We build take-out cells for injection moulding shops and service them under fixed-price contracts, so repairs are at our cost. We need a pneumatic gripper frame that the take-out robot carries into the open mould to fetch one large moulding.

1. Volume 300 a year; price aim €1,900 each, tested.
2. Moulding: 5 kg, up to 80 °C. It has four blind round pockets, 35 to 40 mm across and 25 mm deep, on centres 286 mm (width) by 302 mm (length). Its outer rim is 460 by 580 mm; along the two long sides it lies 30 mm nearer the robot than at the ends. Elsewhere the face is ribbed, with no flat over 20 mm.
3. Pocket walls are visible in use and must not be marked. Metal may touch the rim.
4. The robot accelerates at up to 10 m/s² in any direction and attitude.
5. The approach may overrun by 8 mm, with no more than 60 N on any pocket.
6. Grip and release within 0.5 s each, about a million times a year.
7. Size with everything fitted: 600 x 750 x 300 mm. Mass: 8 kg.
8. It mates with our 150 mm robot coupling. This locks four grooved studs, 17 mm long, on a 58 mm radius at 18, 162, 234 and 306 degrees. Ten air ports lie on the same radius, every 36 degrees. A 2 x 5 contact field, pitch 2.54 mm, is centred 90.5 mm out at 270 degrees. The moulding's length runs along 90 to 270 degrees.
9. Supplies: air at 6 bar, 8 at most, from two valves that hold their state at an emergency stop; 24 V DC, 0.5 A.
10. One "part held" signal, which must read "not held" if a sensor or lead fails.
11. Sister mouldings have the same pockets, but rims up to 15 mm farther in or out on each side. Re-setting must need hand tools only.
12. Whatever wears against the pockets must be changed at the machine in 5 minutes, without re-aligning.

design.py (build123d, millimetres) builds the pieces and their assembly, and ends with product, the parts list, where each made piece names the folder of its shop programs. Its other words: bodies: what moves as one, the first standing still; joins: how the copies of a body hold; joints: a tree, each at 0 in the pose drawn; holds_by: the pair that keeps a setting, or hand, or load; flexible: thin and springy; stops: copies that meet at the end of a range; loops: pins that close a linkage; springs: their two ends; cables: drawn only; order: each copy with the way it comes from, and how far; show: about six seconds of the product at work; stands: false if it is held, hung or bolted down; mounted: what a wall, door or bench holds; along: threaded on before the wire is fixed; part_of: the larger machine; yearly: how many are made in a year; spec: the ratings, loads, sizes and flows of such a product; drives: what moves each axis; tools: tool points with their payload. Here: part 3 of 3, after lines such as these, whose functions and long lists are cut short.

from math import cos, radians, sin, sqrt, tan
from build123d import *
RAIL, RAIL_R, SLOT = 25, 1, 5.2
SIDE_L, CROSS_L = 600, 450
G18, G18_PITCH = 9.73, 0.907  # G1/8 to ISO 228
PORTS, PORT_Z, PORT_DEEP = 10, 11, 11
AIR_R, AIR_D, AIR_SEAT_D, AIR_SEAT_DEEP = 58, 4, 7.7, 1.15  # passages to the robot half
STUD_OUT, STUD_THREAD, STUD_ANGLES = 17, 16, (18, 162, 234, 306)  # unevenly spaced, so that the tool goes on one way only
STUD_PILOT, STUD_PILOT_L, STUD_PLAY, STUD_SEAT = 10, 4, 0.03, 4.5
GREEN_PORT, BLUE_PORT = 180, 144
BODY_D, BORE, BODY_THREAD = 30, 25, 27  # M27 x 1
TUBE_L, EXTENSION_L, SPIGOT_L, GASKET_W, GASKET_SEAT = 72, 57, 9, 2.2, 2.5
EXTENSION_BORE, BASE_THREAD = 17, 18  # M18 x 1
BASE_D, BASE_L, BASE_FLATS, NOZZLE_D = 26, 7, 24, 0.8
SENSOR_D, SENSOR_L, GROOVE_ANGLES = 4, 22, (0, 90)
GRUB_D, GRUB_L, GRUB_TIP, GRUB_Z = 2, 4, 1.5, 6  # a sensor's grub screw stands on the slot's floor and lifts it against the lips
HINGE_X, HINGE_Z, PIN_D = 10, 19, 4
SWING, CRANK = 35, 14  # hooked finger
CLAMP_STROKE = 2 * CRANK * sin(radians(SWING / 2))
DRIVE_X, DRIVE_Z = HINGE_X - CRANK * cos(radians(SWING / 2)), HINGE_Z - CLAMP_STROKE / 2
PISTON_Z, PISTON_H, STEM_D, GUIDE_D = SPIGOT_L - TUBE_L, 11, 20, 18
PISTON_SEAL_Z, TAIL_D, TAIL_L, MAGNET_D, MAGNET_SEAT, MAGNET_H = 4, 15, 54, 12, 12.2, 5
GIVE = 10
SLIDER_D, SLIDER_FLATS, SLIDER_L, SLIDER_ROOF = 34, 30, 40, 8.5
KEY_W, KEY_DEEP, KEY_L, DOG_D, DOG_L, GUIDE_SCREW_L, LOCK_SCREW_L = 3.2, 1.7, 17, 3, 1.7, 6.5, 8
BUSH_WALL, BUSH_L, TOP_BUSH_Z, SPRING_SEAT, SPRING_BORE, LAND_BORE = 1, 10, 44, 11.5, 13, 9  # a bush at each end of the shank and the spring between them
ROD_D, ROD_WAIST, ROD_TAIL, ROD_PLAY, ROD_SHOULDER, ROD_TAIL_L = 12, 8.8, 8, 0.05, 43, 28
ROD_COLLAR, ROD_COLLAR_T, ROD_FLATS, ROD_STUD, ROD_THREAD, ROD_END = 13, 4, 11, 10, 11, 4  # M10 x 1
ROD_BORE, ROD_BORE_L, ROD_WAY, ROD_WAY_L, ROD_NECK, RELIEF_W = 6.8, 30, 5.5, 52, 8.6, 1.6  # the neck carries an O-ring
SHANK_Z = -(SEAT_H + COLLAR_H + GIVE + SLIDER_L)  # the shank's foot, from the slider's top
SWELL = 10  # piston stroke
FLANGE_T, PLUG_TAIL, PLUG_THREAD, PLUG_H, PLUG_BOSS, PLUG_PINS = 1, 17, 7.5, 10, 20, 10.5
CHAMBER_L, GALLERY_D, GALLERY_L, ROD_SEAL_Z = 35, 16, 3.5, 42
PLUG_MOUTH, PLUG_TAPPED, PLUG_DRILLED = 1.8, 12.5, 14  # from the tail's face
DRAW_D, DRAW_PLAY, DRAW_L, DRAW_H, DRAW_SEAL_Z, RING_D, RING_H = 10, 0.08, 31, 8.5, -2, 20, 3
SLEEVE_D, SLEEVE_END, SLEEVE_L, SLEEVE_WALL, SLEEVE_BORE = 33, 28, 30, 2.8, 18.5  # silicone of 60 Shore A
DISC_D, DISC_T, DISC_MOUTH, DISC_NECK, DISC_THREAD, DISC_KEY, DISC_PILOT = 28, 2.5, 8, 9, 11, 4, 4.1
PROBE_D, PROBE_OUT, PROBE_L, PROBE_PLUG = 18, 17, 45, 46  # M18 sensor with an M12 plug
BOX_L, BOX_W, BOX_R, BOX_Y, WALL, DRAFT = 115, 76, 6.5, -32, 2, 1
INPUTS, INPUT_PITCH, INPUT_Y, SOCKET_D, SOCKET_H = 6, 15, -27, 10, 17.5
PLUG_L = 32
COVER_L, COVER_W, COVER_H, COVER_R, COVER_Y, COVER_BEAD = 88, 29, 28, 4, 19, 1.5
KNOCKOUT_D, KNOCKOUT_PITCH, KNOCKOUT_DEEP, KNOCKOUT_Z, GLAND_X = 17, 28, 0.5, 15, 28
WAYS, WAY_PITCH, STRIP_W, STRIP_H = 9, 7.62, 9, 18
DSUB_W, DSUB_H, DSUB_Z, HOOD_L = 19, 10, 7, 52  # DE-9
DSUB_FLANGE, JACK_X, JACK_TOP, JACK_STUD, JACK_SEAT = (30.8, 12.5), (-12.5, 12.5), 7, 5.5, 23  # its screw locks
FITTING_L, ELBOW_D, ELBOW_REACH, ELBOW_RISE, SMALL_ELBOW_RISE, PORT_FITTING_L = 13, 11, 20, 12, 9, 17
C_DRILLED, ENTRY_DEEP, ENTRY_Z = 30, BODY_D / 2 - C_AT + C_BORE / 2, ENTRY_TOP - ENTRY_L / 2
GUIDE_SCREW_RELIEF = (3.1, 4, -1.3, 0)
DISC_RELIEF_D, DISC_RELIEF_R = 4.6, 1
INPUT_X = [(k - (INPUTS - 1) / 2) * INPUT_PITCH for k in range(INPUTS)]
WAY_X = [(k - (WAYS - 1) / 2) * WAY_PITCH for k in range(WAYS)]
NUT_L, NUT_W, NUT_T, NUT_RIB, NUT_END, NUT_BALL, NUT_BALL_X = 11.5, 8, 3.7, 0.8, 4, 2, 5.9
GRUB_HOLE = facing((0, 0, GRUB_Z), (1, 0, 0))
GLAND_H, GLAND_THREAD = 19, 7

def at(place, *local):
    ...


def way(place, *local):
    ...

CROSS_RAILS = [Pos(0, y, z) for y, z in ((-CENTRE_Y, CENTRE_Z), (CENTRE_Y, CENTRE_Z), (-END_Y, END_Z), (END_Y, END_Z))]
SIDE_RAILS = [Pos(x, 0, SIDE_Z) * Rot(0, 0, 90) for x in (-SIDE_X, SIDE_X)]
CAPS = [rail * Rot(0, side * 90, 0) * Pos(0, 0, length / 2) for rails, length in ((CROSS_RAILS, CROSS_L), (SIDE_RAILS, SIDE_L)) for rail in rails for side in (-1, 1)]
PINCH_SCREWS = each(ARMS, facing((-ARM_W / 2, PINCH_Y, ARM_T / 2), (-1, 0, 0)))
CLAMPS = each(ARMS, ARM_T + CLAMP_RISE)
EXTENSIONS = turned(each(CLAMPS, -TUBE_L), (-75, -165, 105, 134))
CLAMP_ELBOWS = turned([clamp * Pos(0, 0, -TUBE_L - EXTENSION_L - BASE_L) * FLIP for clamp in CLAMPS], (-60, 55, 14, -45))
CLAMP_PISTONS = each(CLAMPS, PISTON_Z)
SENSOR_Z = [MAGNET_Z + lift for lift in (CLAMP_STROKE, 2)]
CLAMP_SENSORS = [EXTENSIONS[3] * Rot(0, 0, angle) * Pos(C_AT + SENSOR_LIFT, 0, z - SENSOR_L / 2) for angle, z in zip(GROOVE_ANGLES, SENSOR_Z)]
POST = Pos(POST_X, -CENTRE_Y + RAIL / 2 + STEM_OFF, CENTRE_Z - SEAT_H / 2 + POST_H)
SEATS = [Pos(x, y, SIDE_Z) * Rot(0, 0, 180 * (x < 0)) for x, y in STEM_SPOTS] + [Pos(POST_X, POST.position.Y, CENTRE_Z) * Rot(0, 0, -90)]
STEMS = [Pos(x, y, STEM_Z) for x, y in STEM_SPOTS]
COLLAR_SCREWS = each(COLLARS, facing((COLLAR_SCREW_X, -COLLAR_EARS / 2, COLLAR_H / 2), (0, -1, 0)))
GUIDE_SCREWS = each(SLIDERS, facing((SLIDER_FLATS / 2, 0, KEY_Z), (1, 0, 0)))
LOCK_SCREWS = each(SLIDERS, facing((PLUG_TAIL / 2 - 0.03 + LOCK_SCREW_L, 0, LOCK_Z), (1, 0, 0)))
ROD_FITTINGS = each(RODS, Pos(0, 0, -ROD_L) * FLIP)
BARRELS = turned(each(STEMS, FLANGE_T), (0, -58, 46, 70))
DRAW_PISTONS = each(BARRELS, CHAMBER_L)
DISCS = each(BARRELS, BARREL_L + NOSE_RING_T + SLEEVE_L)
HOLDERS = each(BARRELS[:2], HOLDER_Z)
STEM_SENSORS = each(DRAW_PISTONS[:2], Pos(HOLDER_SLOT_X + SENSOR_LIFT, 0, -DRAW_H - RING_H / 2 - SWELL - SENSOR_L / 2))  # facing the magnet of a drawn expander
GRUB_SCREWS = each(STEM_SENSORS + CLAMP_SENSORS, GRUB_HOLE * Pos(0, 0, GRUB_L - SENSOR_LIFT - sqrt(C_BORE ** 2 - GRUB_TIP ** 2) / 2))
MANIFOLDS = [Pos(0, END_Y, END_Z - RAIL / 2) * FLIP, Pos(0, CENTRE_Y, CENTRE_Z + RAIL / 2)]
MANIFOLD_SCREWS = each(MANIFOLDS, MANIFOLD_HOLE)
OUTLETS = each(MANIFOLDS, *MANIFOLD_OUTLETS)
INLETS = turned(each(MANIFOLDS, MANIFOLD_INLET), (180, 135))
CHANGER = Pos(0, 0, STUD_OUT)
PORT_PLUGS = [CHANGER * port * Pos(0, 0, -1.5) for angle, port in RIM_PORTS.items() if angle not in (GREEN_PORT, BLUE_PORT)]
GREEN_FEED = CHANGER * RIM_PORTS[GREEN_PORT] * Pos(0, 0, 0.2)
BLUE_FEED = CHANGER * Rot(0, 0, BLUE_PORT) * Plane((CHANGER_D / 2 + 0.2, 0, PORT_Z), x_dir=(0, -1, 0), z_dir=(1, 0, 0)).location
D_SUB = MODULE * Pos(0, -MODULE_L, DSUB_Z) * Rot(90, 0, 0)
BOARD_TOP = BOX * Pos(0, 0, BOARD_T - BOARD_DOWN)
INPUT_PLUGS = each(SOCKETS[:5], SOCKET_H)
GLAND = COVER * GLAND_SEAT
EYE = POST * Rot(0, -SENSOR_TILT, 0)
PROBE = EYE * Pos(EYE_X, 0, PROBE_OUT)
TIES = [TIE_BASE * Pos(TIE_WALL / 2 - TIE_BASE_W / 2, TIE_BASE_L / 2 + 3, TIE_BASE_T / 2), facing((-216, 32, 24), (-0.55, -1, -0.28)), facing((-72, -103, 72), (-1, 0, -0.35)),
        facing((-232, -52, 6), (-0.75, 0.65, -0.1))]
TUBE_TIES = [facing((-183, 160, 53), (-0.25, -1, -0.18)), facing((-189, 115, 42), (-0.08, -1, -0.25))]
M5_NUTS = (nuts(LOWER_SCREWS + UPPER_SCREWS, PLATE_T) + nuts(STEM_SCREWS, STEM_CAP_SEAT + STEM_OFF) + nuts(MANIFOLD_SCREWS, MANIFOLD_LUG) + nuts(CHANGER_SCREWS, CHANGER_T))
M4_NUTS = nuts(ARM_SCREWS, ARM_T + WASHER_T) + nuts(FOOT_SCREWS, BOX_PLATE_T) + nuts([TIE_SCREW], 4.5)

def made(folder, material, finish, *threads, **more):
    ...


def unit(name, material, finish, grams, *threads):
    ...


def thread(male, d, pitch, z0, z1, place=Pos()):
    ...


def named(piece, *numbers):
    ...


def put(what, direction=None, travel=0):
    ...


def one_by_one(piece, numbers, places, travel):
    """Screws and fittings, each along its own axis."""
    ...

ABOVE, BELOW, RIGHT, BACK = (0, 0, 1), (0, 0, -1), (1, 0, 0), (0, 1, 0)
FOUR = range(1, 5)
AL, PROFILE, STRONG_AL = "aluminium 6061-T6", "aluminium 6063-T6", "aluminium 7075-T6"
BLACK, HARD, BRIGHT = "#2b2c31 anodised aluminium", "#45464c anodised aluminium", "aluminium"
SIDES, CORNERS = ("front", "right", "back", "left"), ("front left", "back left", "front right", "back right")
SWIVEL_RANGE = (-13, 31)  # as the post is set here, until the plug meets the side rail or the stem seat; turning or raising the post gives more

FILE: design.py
def clamp_steps(k):
    clamp, n = CLAMPS[k - 1], lambda piece: f"{piece}-{k}"
    steps = [
        {"group": f"extension {k}", "steps": [put(n("Clamp extension")), put(n("Tube gasket"), ABOVE, 12)]},
        {"group": f"base {k}", "steps": [put(n("Clamp base")), put(n("Base gasket"), ABOVE, 12)]},
        {"group": f"clamp piston {k}", "steps": [put(n("Clamp piston")), put(n("Piston seal"), BELOW, 45), put(n("Clamp magnet"), BELOW, 10)]},
        {"group": f"finger {k}", "steps": [put(n("Finger")), put(n("Drive pin"), way(clamp, 0, 1, 0), 25)]},
        # The piston is turned to face the finger, and pinned to it, before the tube is screwed on. Pins, slot, guide and bore are greased for life.
        {"group": f"head {k}", "steps": [
            put(n("Clamp head")), put(n("Clamp spring"), BELOW, 10), put(f"@clamp piston {k}", BELOW, 80),
            {"put": [f"@finger {k}"], "path": [way(clamp, 5.6, 0, 0), [0, 0, 20]]}, put(n("Hinge pin"), way(clamp, 0, 1, 0), 35)]},
        {"group": f"clamp {k}", "steps": [put(f"@head {k}"), put(n("Clamp tube"), BELOW, 125), put(f"@extension {k}", BELOW, 60), put(f"@base {k}", BELOW, 15)]},
        put(n("Clamp arm"), ABOVE, 30), put(n("Washer plate"), ABOVE, 10), put(named("Arm screw", 2 * k - 1, 2 * k), ABOVE, 30),
        put(f"@clamp {k}", ABOVE, 90), put(n("Pinch screw"), way(PINCH_SCREWS[k - 1]), 30), put(n("Elbow"), BELOW, 10)]
    return steps


def stem_clamp_steps(k, stem):
    """Cap and seat go on as one, threaded on their screws; the stem is dropped in, and the screws are drawn tight.
    When they are eased, the tongue keeps the clamp square, the sprung nuts keep its place, and the stop collar keeps the stem's height."""
    inboard, outboard = way(SEATS[k - 1], -1, 0, 0), way(SEATS[k - 1], 1, 0, 0)
    return [{"group": f"stem clamp {k}", "steps": [put(f"Stem cap-{k}"), put(named("Stem screw", 2 * k - 1, 2 * k), inboard, 45), put(f"Stem seat-{k}", outboard, 25)]},
            put(f"@stem clamp {k}", inboard, 20), put(stem, ABOVE, 45)]


def rail_group(name, place, length):
    """A rail with its nuts, which are slid to their places before it is mounted."""
    inside = lambda nut: max(abs(v) for v in at(place.inverse() * nut)[1:]) < RAIL / 2
    held = [f"Slot nut M{d}-{n}" for d, places in ((5, M5_NUTS), (4, M4_NUTS)) for n, nut in enumerate(places, 1) if inside(nut)]
    return {"group": name.lower(), "steps": [put(name), put(held, way(place, 1, 0, 0), length)]}


ROD_FITTING_NAMES = [("Wide", 7), ("Slim", 3), ("Wide", 8), ("Slim", 4)]


def fitting(kind, n):
    return [f"{kind} fitting-{n}", f"{kind} release ring-{n}"]


def stem_steps(k):
    n, barrel = lambda piece: f"{piece}-{k}", BARRELS[k - 1]
    holder = [put(n("Sensor holder"), way(barrel, 1, 0, 0), 10), put(n("Holder screw"), way(barrel, 1, 0, 0), 14), put(n("Magnetic sensor"), BELOW, 26),
              put(n("Sensor screw"), way(barrel, 1, 0, 0), 6)] if k <= len(HOLDERS) else []
    return [
        {"group": f"expander piston {k}", "steps": [put(n("Expander piston")), put(f"Piston seal-{k + 4}", ABOVE, 45), put(n("Ring magnet"), BELOW, 25)]},
        {"group": f"plug {k}", "steps": [put(n("Rear plug")), put(n("Feed seal"), ABOVE, 10)]},
        {"group": f"rod {k}", "steps": [put(n("Rod")), put(n("Neck seal"), ABOVE, 14)]},
        {"group": f"shank {k}", "steps": [put(n("Shank")), put(n("Foot bush"), BELOW, 12), put(n("Top bush"), ABOVE, 16), put(n("Stop collar"), ABOVE, 40), put(n("Collar screw"), way(COLLAR_SCREWS[k - 1]), 12)]},
        {"group": f"stem {k}", "steps": [
            put(n("Expander body")), put(n("Rod seal"), ABOVE, 16), put(f"@expander piston {k}", BELOW, 70),  # bore, guide and seals are greased for life
            put(n("Nose ring"), ABOVE, 26), put(n("Sealing washer"), ABOVE, 12), put(n("End disc"), ABOVE, 22), put(n("Sleeve"), ABOVE, 40), put(n("Disc cap"), ABOVE, 10),
            put(n("Return spring"), BELOW, 30), put(f"@plug {k}", BELOW, 14), *holder,
            put(f"@rod {k}", BELOW, 15), put(n("Slider"), BELOW, 85), put(n("Lock screw"), way(LOCK_SCREWS[k - 1]), 10), put(n("Stem spring"), BELOW, 75), put(f"@shank {k}", BELOW, 65),
            put(n("Stop ring"), BELOW, 6), put(n("Circlip"), BELOW, 6), put(n("Guide screw"), way(GUIDE_SCREWS[k - 1]), 10), put(fitting(*ROD_FITTING_NAMES[k - 1]), BELOW, 8)]},
        *stem_clamp_steps(k, f"@stem {k}")]


def manifold_steps(k):
    kinds = [("Wide", n) for n in range(1, 7)] + [("Slim", 1), ("Slim", 2)]
    outward = way(MANIFOLD_SCREWS[k - 1])
    return [{"group": f"manifold {k}", "steps": [put(f"Manifold-{k}"), *[put(fitting(*kinds[i]), way(OUTLETS[i]), 8) for i in range(4 * k - 4, 4 * k)], put(f"Inlet elbow-{k}", outward, 8)]},
            put(f"@manifold {k}", way(MANIFOLDS[k - 1]), 22), put(f"Manifold screw-{k}", outward, 15)]


ORDER = [
    *[rail_group(f"Cross rail-{k}", place, CROSS_L) for k, place in enumerate(CROSS_RAILS, 1)],
    *[rail_group(f"Side rail-{k}", place, SIDE_L) for k, place in enumerate(SIDE_RAILS, 1)],
    put("@cross rail-1"),
    *stem_clamp_steps(5, "Swivel post-1"),
    {"group": "module board", "steps": [put("Module board-1"), put("Contact block-1", BELOW, 10), put("D-sub socket-1", (0, -1, 0), 10)]},
    {"group": "changer", "steps": [
        put("Changer plate-1"), put(named("Lock stud", FOUR), BELOW, 20), put(named("Dowel", 1, 2), ABOVE, 12),
        put(named("Changer seal", range(1, PORTS + 1)), BELOW, 5), *one_by_one("Port plug", range(1, PORTS - 1), PORT_PLUGS, 12),
        put(["Feed fitting-1", "Feed release ring-1"], way(GREEN_FEED), 10), put("Elbow-5", way(BLUE_FEED), 10),
        put("Module housing-1", (0, -1, 0), 10), put(named("Module screw", 1, 2), (0, -1, 0), 10), put("@module board", ABOVE, 18),
        put(named("Jack nut", 1, 2), BELOW, 12), put(named("Jack post", 1, 2), (0, -1, 0), 8), put("Module lid-1", ABOVE, 10), put(named("Lid screw", 1, 2), BELOW, 14)]},
    put("@changer", BELOW, 30), put(named("Changer screw", 1, 2), BELOW, 32),
    put("@cross rail-2", ABOVE, 30), put(named("Changer screw", 3, 4), BELOW, 32),
    put(named("Cross plate", FOUR), ABOVE, 10), put(named("Cross screw", range(1, 9)), ABOVE, 12),
    put("@side rail-1", ABOVE, 30), put("@side rail-2", ABOVE, 30), put(named("Cross screw", range(17, 25)), BELOW, 12),
    put(named("Cross plate", range(5, 9)), ABOVE, 10), put(named("Cross screw", range(9, 17)), ABOVE, 12),
    put("@cross rail-3", ABOVE, 30), put("@cross rail-4", ABOVE, 30), put(named("Cross screw", range(25, 33)), BELOW, 12),  # the frame is squared from the dowelled rails before these are tightened
    *manifold_steps(1), *manifold_steps(2),
    put("Tie base-1", (0, -1, 0), 12), put("Tie screw-1", (0, -1, 0), 18),
    *[step for k in FOUR for step in stem_steps(k)],
    *[step for k in FOUR for step in clamp_steps(k)],
    *[{"put": [f"Magnetic sensor-{k}"], "path": [[0, 0, round(ENTRY_Z - z, 2)], way(place, 8, 0, 0)]} for k, place, z in zip((3, 4), CLAMP_SENSORS, SENSOR_Z)],
    *one_by_one("Sensor screw", (3, 4), GRUB_SCREWS[2:], 6),
    {"group": "probe", "steps": [put("Swivel eye-1"), put(["Part sensor-1", "Part sensor face-1"], way(EYE), 65), put("Eye screw-1", BACK, 28), put(["Sensor plug nut-1", "Sensor plug-1"], way(EYE, 0, 0, -1), 14)]},
    put("@probe", ABOVE, 60), put("Pivot washer-1", BACK, 5), put("Pivot screw-1", BACK, 24),
    put("Box plate-1", ABOVE, 10), put(named("Foot screw", 1, 2), ABOVE, 10),
    {"group": "sensor board", "steps": [put("Sensor board-1"), put(named("Input socket", range(1, INPUTS + 1)), ABOVE, 6), put("Terminal strip-1", ABOVE, 6)]},
    {"group": "cover", "steps": [put("Terminal cover-1"), put("Gland-1", way(GLAND), 10), {"put": ["Gland nut-1"], "path": [way(GLAND, 0, 0, -7), [0, 0, -30]]}]},
    put("Box base-1", ABOVE, 12), put("@sensor board", ABOVE, 10), put(named("Board screw", FOUR), ABOVE, 10), put("Box lid-1", ABOVE, 20), put(named("Box screw", FOUR), ABOVE, 26),
    put("@cover", ABOVE, 12), put(named("Input plug", range(1, 6)), ABOVE, 10), put(["D-sub plug-1", "D-sub hood-1"], (0, -1, 0), 10), put(named("Jack screw", 1, 2), (0, -1, 0), 30),
    {"put": ["Cable tie-1"], "in_place": "tied"},
    *one_by_one("End cap", range(1, 13), CAPS, 12)]


def mouth(place, length, body="frame", axis=(0, 0, 1), rise=0):
    """A cable's end in a fitting or plug: its body, a point inside, the mouth, and the way out."""
    spot = lambda s: at(place, *(a * s + rise * (i == 2) for i, a in enumerate(axis)))
    return body, spot(length - 6), spot(length + 2), way(place, *axis)


def outlet(k):
    return mouth(OUTLETS[k], FITTING_L)


def elbow(place, rise=ELBOW_RISE):
    return mouth(place, ELBOW_REACH, axis=(1, 0, 0), rise=rise)


def cable(d, finish, start, *rest):
    """From one mouth to another, smoothly through the points between; a point may name its direction."""
    *between, end = rest
    spots = [Vector(start[2]), *(Vector(p[:3]) for p in between), Vector(end[2])]
    through = [[start[0], start[1], start[3]], [start[0], start[2], start[3]]]
    for a, b, c, given in zip(spots, spots[1:], spots[2:], between):
        along = Vector(given[3]) if len(given) > 3 else (b - a).normalized() * (c - b).length + (c - b).normalized() * (b - a).length
        through.append(["frame", [round(v, 2) for v in b], [round(v, 3) for v in along.normalized()]])
    inward = [-v for v in end[3]]
    return {"d": d, "finish": finish, "through": through + [[end[0], end[2], inward], [end[0], end[1], inward]]}


def lead_end(place, z, body="frame", sign=1):
    """Where a lead leaves its moulded plug or sensor."""
    return body, at(place, 0, 0, z), at(place, 0, 0, z + 2 * sign), way(place, 0, 0, sign)


def bundled(k):
    """Lead k from its plug to the tie in front of the box."""
    u, v = ((-1.2, 1.2), (-1.2, -1.2), (1.2, 1.2), (1.2, -1.2))[k]
    x = INPUT_X[k]
    knot = (*at(TIES[2], u, v, 0), way(TIES[2]))
    return lead_end(INPUT_PLUGS[k], PLUG_L), (x + 1, -70, 140, (0, -1, 0)), (x + 1, -90, 121), (-43 + 8 * k, -102, 94), knot


def bunched(k, sign=1):
    """Green tube k of the three that two ties hold together under the left rail."""
    shift = Pos(*((3.3, 0, -1.9), (0, 0, 3.8), (-3.3, 0, -1.9))[k])
    return [(*at(shift * tie), way(tie, 0, 0, sign)) for tie in TUBE_TIES[::sign]]


def core(x):
    """A core of the output cable, from the gland to its terminal."""
    start, end = mouth(GLAND, GLAND_THREAD, axis=(0, 0, -1)), mouth(BOARD_TOP * Pos(x, COVER_Y), STRIP_H + 1)
    across = [(GLAND_X - 8, BOX_Y + COVER_Y - 1, 106, (-1, 0, 0)), (x + 7, BOX_Y + COVER_Y, 106, (-1, 0, 0))] if x < GLAND_X - 16 else []
    return cable(1.2, "grey plastic", start, *across, end)


def clamp_lead(k):
    """The lead of the left clamp's sensor k hangs in a loop, and enters its slot past the clamp's base."""
    side, slot = 1 - 2 * k, EXTENSIONS[3] * Rot(0, 0, GROOVE_ANGLES[k])
    loop = [(-112, -105 + 1.5 * side, 55), (-155, -104 + 1.5 * side, 45), (-190, -90 + 2 * side, 27), (*at(TIES[3], 0, 1.3 * side, 0), way(TIES[3])), ((-259, -18, 5), (-253, -32, 9))[k], ((-263, 7, 16), (-259, -17, 21))[k]]
    return cable(2.4, PALE, *bundled(2 + k), *loop, (*at(slot, BASE_D / 2 + 1.5, 0, -EXTENSION_L - 1), way(slot, -0.2 - 0.3 * k, 0, 1)), lead_end(CLAMP_SENSORS[k], 0, sign=-1))


def lacing(place, radius=3.7):
    """A black cable tie round tubes or leads."""
    turns = [place * Pos(0, 0, 0.3 * k - 1.2) * Rot(0, 0, 90 * k) for k in range(9)]
    return {"d": 1.2, "finish": "black plastic", "through": [["frame", at(turn, radius, 0, 0), way(turn, 0, 1, 0)] for turn in turns]}


GREEN, BLUE, PALE = "#19c39a plastic", "#2a78c8 plastic", "#dedbd0 plastic"
rod_end = lambda k: mouth(ROD_FITTINGS[k], FITTING_L, f"{CORNERS[k]} stem")

# Supplies, all from the robot through the changer; its 3/2 valves hold their state when the robot's stop button is pressed.
#   Air, 6 bar, green: port at 180 degrees, green manifold, four clamps (17 cm3 a stroke in all).
#   Air, 6 bar, blue: port at 144 degrees, blue manifold, hollow rods, four expanders (17 cm3 a stroke in all).
#   24 V DC, 0.15 A, fused at 0.5 A: contact block, module board, D-sub, black cable, terminals 1 and 2, sensor board.
#   Inputs 1 and 2: left expanders drawn. Input 3: left clamp has left its open place. Input 4: it has not shut on nothing. These are magnetic sensors, 10 mA each.
#   Input 5: ultrasonic part sensor, 35 mA, taught a window of 10 mm round the moulding's face. Input 6: spare. Each works a relay, and terminals 3 to 8 carry their contacts.
#   Terminal 9, "part held", is live only while every input is on, so a dead sensor or a broken lead reads as "not held".
#   A switch under the terminal cover bridges an input that isn't used, here input 6. The PNP/NPN switches are set once, before the lid goes on.
CABLES = [
    cable(6, GREEN, mouth(GREEN_FEED, PORT_FITTING_L), (-129, 1, 29), (-166, 18, 31), (-184, 62, 33), *bunched(0, -1), (-164, 191, 59), (-125, 222, 76), (-75, 222, 86), elbow(INLETS[0], SMALL_ELBOW_RISE)),
    cable(6, GREEN, outlet(2), (-70, 241, 86), (-120, 238, 78), (-165, 205, 62), *bunched(1), (-192, 70, 33), (-206, 24, 40), (-209, -18, 63), (-204, -55, 74), (*at(TIES[0]), (0.2, -1, -0.05)), (-187, -126, 58), (-178, -165, 50),
          (-140, -222, 43), (-100, -251, 43), (-57, -273, 46), elbow(CLAMP_ELBOWS[0])),
    cable(6, GREEN, outlet(0), (-70, 253, 87), (-122, 246, 77), (-170, 211, 58), *bunched(2), (-200, 70, 33), (*at(TIES[1]), way(TIES[1])), elbow(CLAMP_ELBOWS[3])),
    cable(6, GREEN, outlet(3), (92, 241, 84), (141, 206, 68), (175, 160, 54), (195, 110, 40), (208, 65, 28), elbow(CLAMP_ELBOWS[1])),
    cable(6, GREEN, outlet(1), (50, 249, 80), (61, 225, 66), (42, 204, 54), (10, 215, 48), (-8, 248, 48), elbow(CLAMP_ELBOWS[2])),
    cable(6, BLUE, elbow(BLUE_FEED), (-42, 84, 32), elbow(INLETS[1], SMALL_ELBOW_RISE)),
    cable(6, BLUE, outlet(4), (-55, 51, 73), (-91, 32, 57), (-110, 8, 30), (-122, -22, 16), (-133, -70, 12), (-141, -120, 14), rod_end(0)),
    cable(6, BLUE, outlet(5), (79, 40, 73), (104, 25, 62), (122, 7, 50), (134, -18, 37), (140, -65, 20), (143, -120, 16), rod_end(2)),
    cable(4, BLUE, outlet(6), (-52, 80, 73), (-78, 92, 48), (-105, 112, 20), (-132, 139, 16), rod_end(1)),
    cable(4, BLUE, outlet(7), (52, 80, 73), (78, 88, 46), (105, 100, 14), (133, 120, 5), (146, 143, 22), rod_end(3)),
    cable(5, "black rubber", lead_end(D_SUB, HOOD_L), (-5, -205, 14), (-38, -238, 10), (-87, -246, 8), (-129, -232, 8), (-149, -190, 6), (-130, -130, 5), (-112, -80, 14), (-109, -44, 34), (-116, -24, 62),
          (-114, 18, 89), (-92, 54, 98), (-45, 70, 106), (5, 60, 107), mouth(GLAND, GLAND_H)),
    *[core(x) for x in WAY_X],
    cable(4, "black rubber", lead_end(INPUT_PLUGS[4], PLUG_L), (27, -74, 145, (0.35, -1, 0)), (40, -101, 135), (46, -127, 118), (52, -152, 94), (72, -168, 58), (112, -145, 27), (158, -100, 14), (186, -60, 16), (178, -38, 34),
          lead_end(PROBE, -PROBE_L - PROBE_PLUG, "swivel", -1)),
    cable(2.4, PALE, *bundled(0), (-100, -106, 68), (-116, -122, 80), (-121, -142, 115), lead_end(STEM_SENSORS[0], 0, "front left stem", -1)),
    cable(2.4, PALE, *bundled(1), (-110, -101, 58), (-148, -85, 34), (-160, -40, 36), (-164, 30, 42), (-160, 85, 36), (-140, 112, 62), (-133, 120, 110), (-127, 124, 138),
          lead_end(STEM_SENSORS[1], 0, "back left stem", -1)),
    clamp_lead(0), clamp_lead(1),
    *[lacing(place) for place in TIES[1:]], *[lacing(place, 7.4) for place in TUBE_TIES]]

def air(start, end, bore=2):
    return {"of": "air", "bar": 6, "in": start, "out": end, "bore": bore}


SEAL = "rubber NBR"
product = {
    "name": "Pneumatic gripper frame for mouldings",
    "yearly": 300,
    "part_of": "take-out robot of an injection moulding machine",
    "stands": False,
    "mounted": ["Changer plate-1"],
    "pieces": {
        "Cross rail": made("cross_rail", PROFILE, BLACK),
        "Side rail": made("side_rail", PROFILE, BLACK),
        "End cap": made("end_cap", "TPE", "#c0282a plastic"),
        "Cross plate": made("cross_plate", AL, BLACK),
        "Clamp arm": made("clamp_arm", STRONG_AL, BLACK),
        "Washer plate": made("washer_plate", "alloy steel 42CrMo4", "zinc steel"),
        "Clamp tube": made("clamp_tube", AL, BRIGHT, thread(False, BODY_THREAD, 1, -GASKET_SEAT, -SPIGOT_L), thread(False, BODY_THREAD, 1, GASKET_SEAT - TUBE_L, SPIGOT_L - TUBE_L)),
        "Clamp head": made("clamp_head", AL, BLACK, thread(True, BODY_THREAD, 1, -2, -SPIGOT_L)),
        "Finger": made("finger", PROFILE, BLACK),
        "Clamp piston": made("clamp_piston", STRONG_AL, HARD),
        "Clamp spring": made("clamp_spring", "spring steel", "blackened steel"),
        "Clamp extension": made("clamp_extension", AL, BLACK, thread(True, BODY_THREAD, 1, GASKET_W, SPIGOT_L), thread(False, BASE_THREAD, 1, GASKET_SEAT - EXTENSION_L, SPIGOT_L + 2 - EXTENSION_L)),
        "Clamp base": made("clamp_base", AL, BLACK, thread(True, BASE_THREAD, 1, GASKET_W, SPIGOT_L)),
        "Stem seat": made("stem_seat", PROFILE, BLACK),
        "Stem cap": made("stem_cap", PROFILE, BLACK),
        "Shank": made("shank", AL, BLACK),
        "Stop collar": made("stop_collar", AL, BRIGHT),
        "Stem spring": made("stem_spring", "stainless steel 304", "stainless steel"),
        "Rod": made("rod", "stainless steel 420", "stainless steel", thread(True, ROD_STUD, 1, RELIEF_W, ROD_THREAD)),
        "Slider": made("slider", AL, BLACK),
        "Guide screw": made("guide_screw", "stainless steel 303", "stainless steel", thread(True, 4, 0.7, GUIDE_SCREW_RELIEF[2], DOG_L - GUIDE_SCREW_L)),
        "Rear plug": made("rear_plug", AL, BRIGHT, thread(True, BODY_THREAD, 1, FLANGE_T + 1.6, PLUG_THREAD), thread(False, ROD_STUD, 1, PLUG_MOUTH - SLIDER_ROOF, PLUG_TAPPED - SLIDER_ROOF)),
        "Expander body": made("expander_body", AL, BRIGHT, thread(False, BODY_THREAD, 1, 1.5, SPIGOT_L - 2)),
        "Expander piston": made("expander_piston", AL, BRIGHT, thread(False, 6, 1, DRAW_L, DRAW_L - DISC_THREAD - 1)),
        "Return spring": made("return_spring", "stainless steel 304", "stainless steel"),
        "Nose ring": made("nose_ring", AL, BLACK),
        "Sleeve": made("sleeve", "silicone", "#9a3226 rubber"),
        "End disc": made("end_disc", "steel C45", "zinc steel", thread(True, 6, 1, -DISC_NECK - 2 * DISC_RELIEF_R, -DISC_NECK - DISC_THREAD)),
        "Disc cap": made("disc_cap", "silicone", "#9a3226 rubber"),
        "Sensor holder": made("sensor_holder", PROFILE, BRIGHT),
        "Manifold": made("manifold", PROFILE, BLACK),
        "Changer plate": made("changer_plate", AL, HARD),
        "Lock stud": made("lock_stud", "alloy steel 42CrMo4", "nickel", thread(True, 8, 1.25, STUD_PILOT_L + 2, STUD_THREAD)),
        "Module housing": made("module_housing", "PA6-GF30", "#a3202a plastic"),
        "Module lid": made("module_lid", "PA6", "black plastic"),
        "Module board": made("module_board", "FR4", "green plastic"),
        "Box plate": made("box_plate", AL, BRIGHT),
        "Box base": made("box_base", "PC", "clear"),
        "Box lid": made("box_lid", "PC", "clear"),
        "Terminal cover": made("terminal_cover", "PC", "#c4c4ca plastic"),
        "Sensor board": made("sensor_board", "FR4", "white plastic"),
        "Swivel post": made("swivel_post", AL, BLACK),
        "Swivel eye": made("swivel_eye", AL, BLACK),
        **{name: {"bought": size, "finish": "zinc steel"} for name, size in {
            "Cross screw": "ISO4762 M5x10", "Arm screw": "ISO4762 M4x25", "Pinch screw": "ISO4762 M5x25", "Stem screw": "ISO4762 M5x30", "Collar screw": "ISO4762 M3x10", "Holder screw": "ISO4762 M2x5",
            "Manifold screw": "ISO4762 M5x12", "Module screw": "ISO4762 M3x8", "Box screw": "ISO4762 M3x16", "Pivot screw": "ISO4762 M5x20", "Eye screw": "ISO4762 M4x20", "Tie screw": "ISO4762 M4x10",
            "Changer screw": "ISO10642 M5x30", "Foot screw": "ISO10642 M4x10", "Lid screw": "TAPPING 2.2x9.5", "Board screw": "TAPPING 2.2x6.5",
            "Sensor screw": "ISO4026 M2x4", "Lock screw": "ISO4762 M4x8", "Jack screw": "ISO4762 M3x20", "Jack nut": "ISO4032 M3", "Pivot washer": "DIN137 M5"}.items()},
        "Slot nut M5": unit("T-slot nut for profile, slot 5, M5, with sprung ball, steel", "mild steel", "zinc steel", 2.2, thread(False, 5, 0.8, NUT_RIB, -NUT_T)),
        "Slot nut M4": unit("T-slot nut for profile, slot 5, M4, with sprung ball, steel", "mild steel", "zinc steel", 2.4, thread(False, 4, 0.7, NUT_RIB, -NUT_T)),
        "Hinge pin": unit("hardened dowel pin 4 m6 x 30, steel, ISO 8734", "hardened steel", "steel", 2.9),
        "Drive pin": unit("hardened dowel pin 4 m6 x 16, steel, ISO 8734", "hardened steel", "steel", 1.6),
        "Dowel": unit("hardened dowel pin 4 m6 x 20, steel, ISO 8734", "hardened steel", "steel", 2),
        "Piston seal": unit("pneumatic piston lip seal 25 x 17 x 3.6, NBR, 10 bar", SEAL, "black rubber", 0.9),
        "Tube gasket": unit("O-ring 24.5 x 1.5, NBR", SEAL, "black rubber", 0.2),
        "Base gasket": unit("O-ring 15.5 x 1.5, NBR", SEAL, "black rubber", 0.1),
        "Feed seal": unit("O-ring 5.5 x 1.5, NBR", SEAL, "black rubber", 0.05),
        "Rod seal": unit("O-ring 9.5 x 1.5, NBR", SEAL, "black rubber", 0.08),
        "Neck seal": unit("O-ring 8.5 x 1, NBR", SEAL, "black rubber", 0.03),
        "Changer seal": unit("O-ring 5 x 1.5, NBR", SEAL, "black rubber", 0.05),
        "Sealing washer": unit("flat sealing ring DIN 7603 6 x 10 x 1, aluminium, for M6", "aluminium", "aluminium", 0.13),
        "Clamp magnet": unit("disc magnet 12 x 5, hard ferrite", "ferrite", "dark grey plastic", 2.8),
        "Ring magnet": unit("ring magnet 20 x 10 x 3, magnetised along, bonded neodymium", "neodymium", "dark grey plastic", 4.2),
        "Foot bush": unit("wrapped composite bush 8 x 10 x 10", "mild steel strip with sintered bronze and PTFE lining", "tin-plated steel", 2.1),
        "Top bush": unit("wrapped composite bush 12 x 14 x 10", "mild steel strip with sintered bronze and PTFE lining", "tin-plated steel", 3),
        "Stop ring": unit("shim ring 8 x 14 x 1, steel, DIN 988", "spring steel", "steel", 0.8),
        "Circlip": unit("shaft circlip DIN 471 8 x 0.8, groove 7.6 x 0.9", "spring steel", "blackened spring steel", 0.2),
        "Elbow": unit("miniature push-in elbow R1/8, sealant coated, for 6 mm tube, 10 bar", "pbt", "black plastic", 10, thread(True, G18, G18_PITCH, 0, -6)),
        "Inlet elbow": unit("miniature push-in elbow M5 for 6 mm tube, 10 bar", "pbt", "black plastic", 5, thread(True, 5, 0.8, 0, -4)),
        "Wide fitting": unit("miniature straight push-in fitting M5 for 6 mm tube, 10 bar", "brass", "nickel", 5, thread(True, 5, 0.8, 0, -4)),
        "Wide release ring": unit("miniature straight push-in fitting M5 for 6 mm tube, 10 bar", "pom", "black plastic", 0.2),
        "Slim fitting": unit("miniature straight push-in fitting M5 for 4 mm tube, 10 bar", "brass", "nickel", 3.7, thread(True, 5, 0.8, 0, -4)),
        "Slim release ring": unit("miniature straight push-in fitting M5 for 4 mm tube, 10 bar", "pom", "black plastic", 0.1),
        "Feed fitting": unit("miniature straight push-in fitting R1/8, sealant coated, for 6 mm tube, 10 bar", "brass", "nickel", 14, thread(True, G18, G18_PITCH, 0, -6)),
        "Feed release ring": unit("miniature straight push-in fitting R1/8, sealant coated, for 6 mm tube, 10 bar", "pom", "black plastic", 0.2),
        "Port plug": unit("taper screw plug DIN906 R1/8, steel, hexagon socket 5", "mild steel S235", "blackened steel", 3.6, thread(True, G18, G18_PITCH, 0, -8)),
        "Magnetic sensor": unit("magnetic cylinder sensor for 4 mm C-slot, with grub screw, PNP, 24 V 10 mA", "PA6", "black plastic", 2, thread(False, GRUB_D, 0.4, SENSOR_D / 2, -SENSOR_D / 2, GRUB_HOLE)),
        "Part sensor": unit("ultrasonic sensor M18, 30 to 400 mm, teach-in window, PNP, 24 V 35 mA", "pbt", "#55565a plastic", 24, thread(True, 12, 1, -PROBE_L - 1, -PROBE_L - 10)),
        "Part sensor face": unit("ultrasonic sensor M18, 30 to 400 mm, teach-in window, PNP, 24 V 35 mA", "pbt", "white plastic", 0.3),
        "Sensor plug nut": unit("moulded cable socket M12 A, 4 pins, straight, 60 V 4 A", "brass", "nickel", 10, thread(False, 12, 1, -PROBE_L - 1, -PROBE_L - 11)),
        "Sensor plug": unit("moulded cable socket M12 A, 4 pins, straight, 60 V 4 A", "PA6", "black plastic", 4),
        "Input socket": unit("circular connector M8 A, 3 pins, board socket with two shell posts, 60 V 3 A", "brass", "nickel", 5.5, thread(False, 8, 1, SOCKET_H, SOCKET_H - 7)),
        "Input plug": unit("moulded cable plug M8 A, 3 pins, straight, 60 V 3 A", "PA6", "black plastic", 5, thread(True, 8, 1, 0, -6.5)),
        "Terminal strip": unit("push terminal block for boards, 9 ways, pitch 7.62, 250 V 10 A", "PA6", "orange plastic", 14),
        "Gland": unit("low nylon cable gland M12 x 1.5 for 3 to 5.5 mm cable, IP66", "PA6", "light grey plastic", 4, thread(True, 12, 1.5, 0, -GLAND_THREAD)),
        "Gland nut": unit("gland locknut M12 x 1.5, nylon", "PA6", "light grey plastic", 0.6, thread(False, 12, 1.5, 0, -4)),
        "Contact block": unit("spring contact connector, 2 x 5 pins, pitch 2.54, 30 V 2 A", "brass", "gold", 1),
        "D-sub socket": unit("D-sub connector DE-9, board edge, 125 V 3 A", "mild steel", "nickel", 6),
        "D-sub plug": unit("D-sub cable connector DE-9 with hood, 125 V 3 A", "mild steel", "nickel", 3.4),
        "D-sub hood": unit("D-sub cable connector DE-9 with hood, 125 V 3 A", "ABS", "black plastic", 12),
        "Jack post": unit("D-sub screw lock M3, hexagon 5 x 6", "brass", "nickel", 1.1, thread(True, 3, 0.5, 1, 1 - JACK_STUD), thread(False, 3, 0.5, JACK_TOP, JACK_TOP - 5)),
        "Tie base": unit("screw-on cable tie base 24 x 18, nylon", "PA6", "black plastic", 4),
        "Cable tie": {**unit("miniature nylon cable tie, 2.5 wide", "PA6", "black plastic", 0.2), "flexible": True}},
    "bodies": {
        "frame": ["Changer plate-1"],
        **{f"{side} finger": [f"Finger-{k}", f"Drive pin-{k}"] for k, side in zip(FOUR, SIDES)},
        **{f"{side} piston": [f"{piece}-{k}" for piece in ("Clamp piston", "Piston seal", "Clamp magnet")] for k, side in zip(FOUR, SIDES)},
        **{f"{corner} stem": [f"{piece}-{k}" for piece in ("Slider", "Guide screw", "Lock screw", "Rod", "Neck seal", "Stop ring", "Circlip", "Rear plug", "Feed seal", "Expander body", "Rod seal", "Nose ring", "Sleeve")
                              + ("Sensor holder", "Holder screw", "Magnetic sensor", "Sensor screw") * (k <= len(HOLDERS))] + fitting(*ROD_FITTING_NAMES[k - 1]) for k, corner in zip(FOUR, CORNERS)},
        **{f"{corner} piston": [f"Piston seal-{k + 4}"] + [f"{piece}-{k}" for piece in ("Expander piston", "Ring magnet", "Sealing washer", "End disc", "Disc cap")] for k, corner in zip(FOUR, CORNERS)},
        "swivel": ["Swivel eye-1", "Pivot screw-1", "Eye screw-1", "Part sensor-1", "Part sensor face-1", "Sensor plug nut-1", "Sensor plug-1"]},
    "joins": [
        *[[f"End cap-{k + 1}", rail, "clamp"] for k, rail in enumerate(r for r in named("Cross rail", FOUR) + named("Side rail", 1, 2) for _ in range(2))],
        *[[f"{a}-{k}", f"{b}-{k}", how] for k in FOUR for a, b, how in (
            ("Clamp tube", "Clamp arm", "clamp"), ("Hinge pin", "Clamp head", "press"), ("Drive pin", "Finger", "press"), ("Clamp magnet", "Clamp piston", "glue"),
            ("Shank", "Stem cap", "clamp"), ("Shank", "Stop collar", "clamp"), ("Ring magnet", "Expander piston", "glue"), ("Circlip", "Rod", "snap"), ("Disc cap", "End disc", "snap"))],
        *[[f"{a}-{k}", f"{b}-{k}", "glue"] for k in FOUR for a, b in (
            ("Clamp head", "Clamp tube"), ("Rod", "Rear plug"), ("Rear plug", "Expander body"), ("Nose ring", "Expander body"), ("Guide screw", "Slider"))],
        *[[stud, "Changer plate-1", "glue"] for stud in named("Lock stud", FOUR)],
        *[[f"{bush}-{k}", f"Shank-{k}", "press"] for k in FOUR for bush in ("Foot bush", "Top bush")],
        *[[dowel, "Changer plate-1", "press"] for dowel in named("Dowel", 1, 2)],
        *[[seal, "Changer plate-1", "press"] for seal in named("Changer seal", range(1, PORTS + 1))],  # 0.3 tight in their seats, and squeezed 23% by the robot half
        *[[part, "Sensor board-1", "solder"] for part in named("Input socket", range(1, INPUTS + 1)) + ["Terminal strip-1"]],
        ["Contact block-1", "Module board-1", "solder"], ["D-sub socket-1", "Module board-1", "solder"],
        ["Cable tie-1", "Tie base-1", "tie"], ["Part sensor-1", "Swivel eye-1", "clamp"], ["Terminal cover-1", "Box lid-1", "snap"]],
    "joints": [
        *[{"name": f"{side} clamp", "type": "slide", "on": "frame", "moves": f"{side} piston", "at": at(place), "axis": ABOVE, "range": [0, round(CLAMP_STROKE, 2)]} for side, place in zip(SIDES, CLAMP_PISTONS)],
        *[{"name": f"{side} finger", "type": "hinge", "on": "frame", "moves": f"{side} finger", "at": at(place, HINGE_X, 0, HINGE_Z), "axis": way(place, 0, 1, 0), "range": [0, SWING]} for side, place in zip(SIDES, CLAMPS)],
        *[{"name": f"{corner} compensator", "type": "slide", "on": "frame", "moves": f"{corner} stem", "at": at(place, 0, 0, SHANK_Z + (TOP_BUSH_Z + BUSH_L) / 2), "axis": BELOW, "range": [0, GIVE]} for corner, place in zip(CORNERS, STEMS)],
        *[{"name": f"{corner} expander", "type": "slide", "on": f"{corner} stem", "moves": f"{corner} piston", "at": at(place), "axis": BELOW, "range": [0, SWELL]} for corner, place in zip(CORNERS, DRAW_PISTONS)],
        {"name": "sensor swivel", "type": "hinge", "on": "frame", "moves": "swivel", "at": at(POST), "axis": BACK, "range": SWIVEL_RANGE, "holds_by": ["Swivel eye-1", "Swivel post-1"]}],
    "loops": [{"type": "slot", "between": [f"{side} piston", f"{side} finger"], "at": at(place, DRIVE_X, 0, DRIVE_Z), "axis": way(place, 0, 1, 0), "along": way(place, 1, 0, 0)} for side, place in zip(SIDES, CLAMPS)],
    "stops": [
        *[{"joint": f"{side} clamp", "at": end, "between": [f"Clamp piston-{k}", f"{other}-{k}"]} for k, side in zip(FOUR, SIDES) for end, other in ((0, "Clamp extension"), (round(CLAMP_STROKE, 2), "Clamp head"))],
        *[{"joint": "sensor swivel", "at": end, "between": pair} for end, pair in zip(SWIVEL_RANGE, (["Sensor plug-1", "Side rail-2"], ["Sensor plug nut-1", "Stem seat-5"]))],
        *[{"joint": f"{corner} {joint}", "at": end, "between": [f"{a}-{k}", f"{b}-{k}"]} for k, corner in zip(FOUR, CORNERS) for joint, end, a, b in (
            ("compensator", 0, "Stop ring", "Shank"), ("compensator", GIVE, "Slider", "Stop collar"), ("expander", 0, "Expander piston", "Expander body"), ("expander", SWELL, "Expander piston", "Rear plug"))]],
    "springs": [
        *[{"copy": f"Clamp spring-{k}", "from": ["frame", at(place, 0, 0, -SPIGOT_L)], "to": [f"{side} piston", at(place, 0, 0, PISTON_Z + PISTON_H)]} for k, side, place in zip(FOUR, SIDES, CLAMPS)],
        *[{"copy": f"Stem spring-{k}", "from": ["frame", at(place, 0, 0, SHANK_Z + SPRING_SEAT)], "to": [f"{corner} stem", at(place, 0, 0, SHANK_Z + ROD_SHOULDER)]} for k, corner, place in zip(FOUR, CORNERS, STEMS)],
        *[{"copy": f"Return spring-{k}", "from": [f"{corner} stem", at(place, 0, 0, PLUG_THREAD)], "to": [f"{corner} piston", at(place, 0, 0, FLANGE_T + CHAMBER_L - DRAW_H)]} for k, corner, place in zip(FOUR, CORNERS, STEMS)],
        *[{"copy": f"Sleeve-{k}", "from": [f"{corner} stem", at(place, 0, 0, -SLEEVE_L)], "to": [f"{corner} piston", at(place)]} for k, corner, place in zip(FOUR, CORNERS, DISCS)]],
    # Rated at 6 bar, peak at 8 bar. The 25 bore gives 294 N: a clamp's spring takes 31 N of it, an expander's rod 47 N, its feed tube 17 N and its spring 37 N.
    "drives": [
        *[{"joint": f"{side} clamp", "by": [f"Clamp tube-{k}", f"Clamp piston-{k}"], "rated": 260, "peak": 360, "speed": 80} for k, side in zip(FOUR, SIDES)],
        *[{"joint": f"{corner} expander", "by": [f"Expander body-{k}", f"Expander piston-{k}"], "rated": 193, "peak": 270, "speed": 50} for k, corner in zip(FOUR, CORNERS)]],
    "tools": [{"on": f"Expander body-{k}", "at": at(place, 0, 0, -SLEEVE_L / 2), "payload_kg": 1.25} for k, place in zip(FOUR, DISCS)],
    "cables": CABLES,
    "order": ORDER,
    # The stems give as they meet the moulding, the sleeves swell, the fingers hook its rim; then all lets go.
    "show": [
        {"move": {f"{corner} compensator": GIVE for corner in CORNERS}, "seconds": 1},
        {"move": {f"{corner} expander": SWELL for corner in CORNERS}, "seconds": 1},
        {"move": {f"{side} clamp": round(CLAMP_STROKE, 2) for side in SIDES}, "seconds": 1},
        {"move": {f"{corner} compensator": 0 for corner in CORNERS}, "seconds": 1},
        {"move": {f"{side} clamp": 0 for side in SIDES}, "seconds": 1},
        {"move": {f"{corner} expander": 0 for corner in CORNERS}, "seconds": 1}],
    "spec": {"grams": 6300, "volts": 24, "watts": 3.6,
             "mates": [["Changer plate-1", "G1/8"], ["Clamp base-1", "G1/8"]],
             "flows": [
                 *[air(at(CHANGER * Rot(0, 0, angle), AIR_R, 0, 2), at(feed, 0, 0, -2)) for angle, feed in ((GREEN_PORT, GREEN_FEED), (BLUE_PORT, BLUE_FEED))],
                 *[air(at(INLETS[k // 4], 0, 0, -2), at(OUTLETS[k], 0, 0, -2)) for k in (0, 7)],
                 air(at(CLAMP_ELBOWS[0], 0, 0, -2), at(CLAMP_PISTONS[0], 0, 0, -TAIL_L - 1.5), NOZZLE_D),
                 air(at(ROD_FITTINGS[0], 0, 0, -2), at(DRAW_PISTONS[0], GALLERY_D / 2 - 1, 0, GALLERY_L / 2), 1.5)],
             "work": [{"drive": "front clamp", "by": "fluid", "out": "front finger", "travel": SWING, "newtons": 3000, "rated": 260}],
             "loads": [{"in": "Clamp tube-1", "bar": 8}, {"in": "Expander body-1", "bar": 8},
                       {"on": "Finger-1", "newtons": 300, "way": way(CLAMPS[0], -1, 0, 0)}, {"on": "End disc-1", "newtons": 100, "way": RIGHT}]},
}
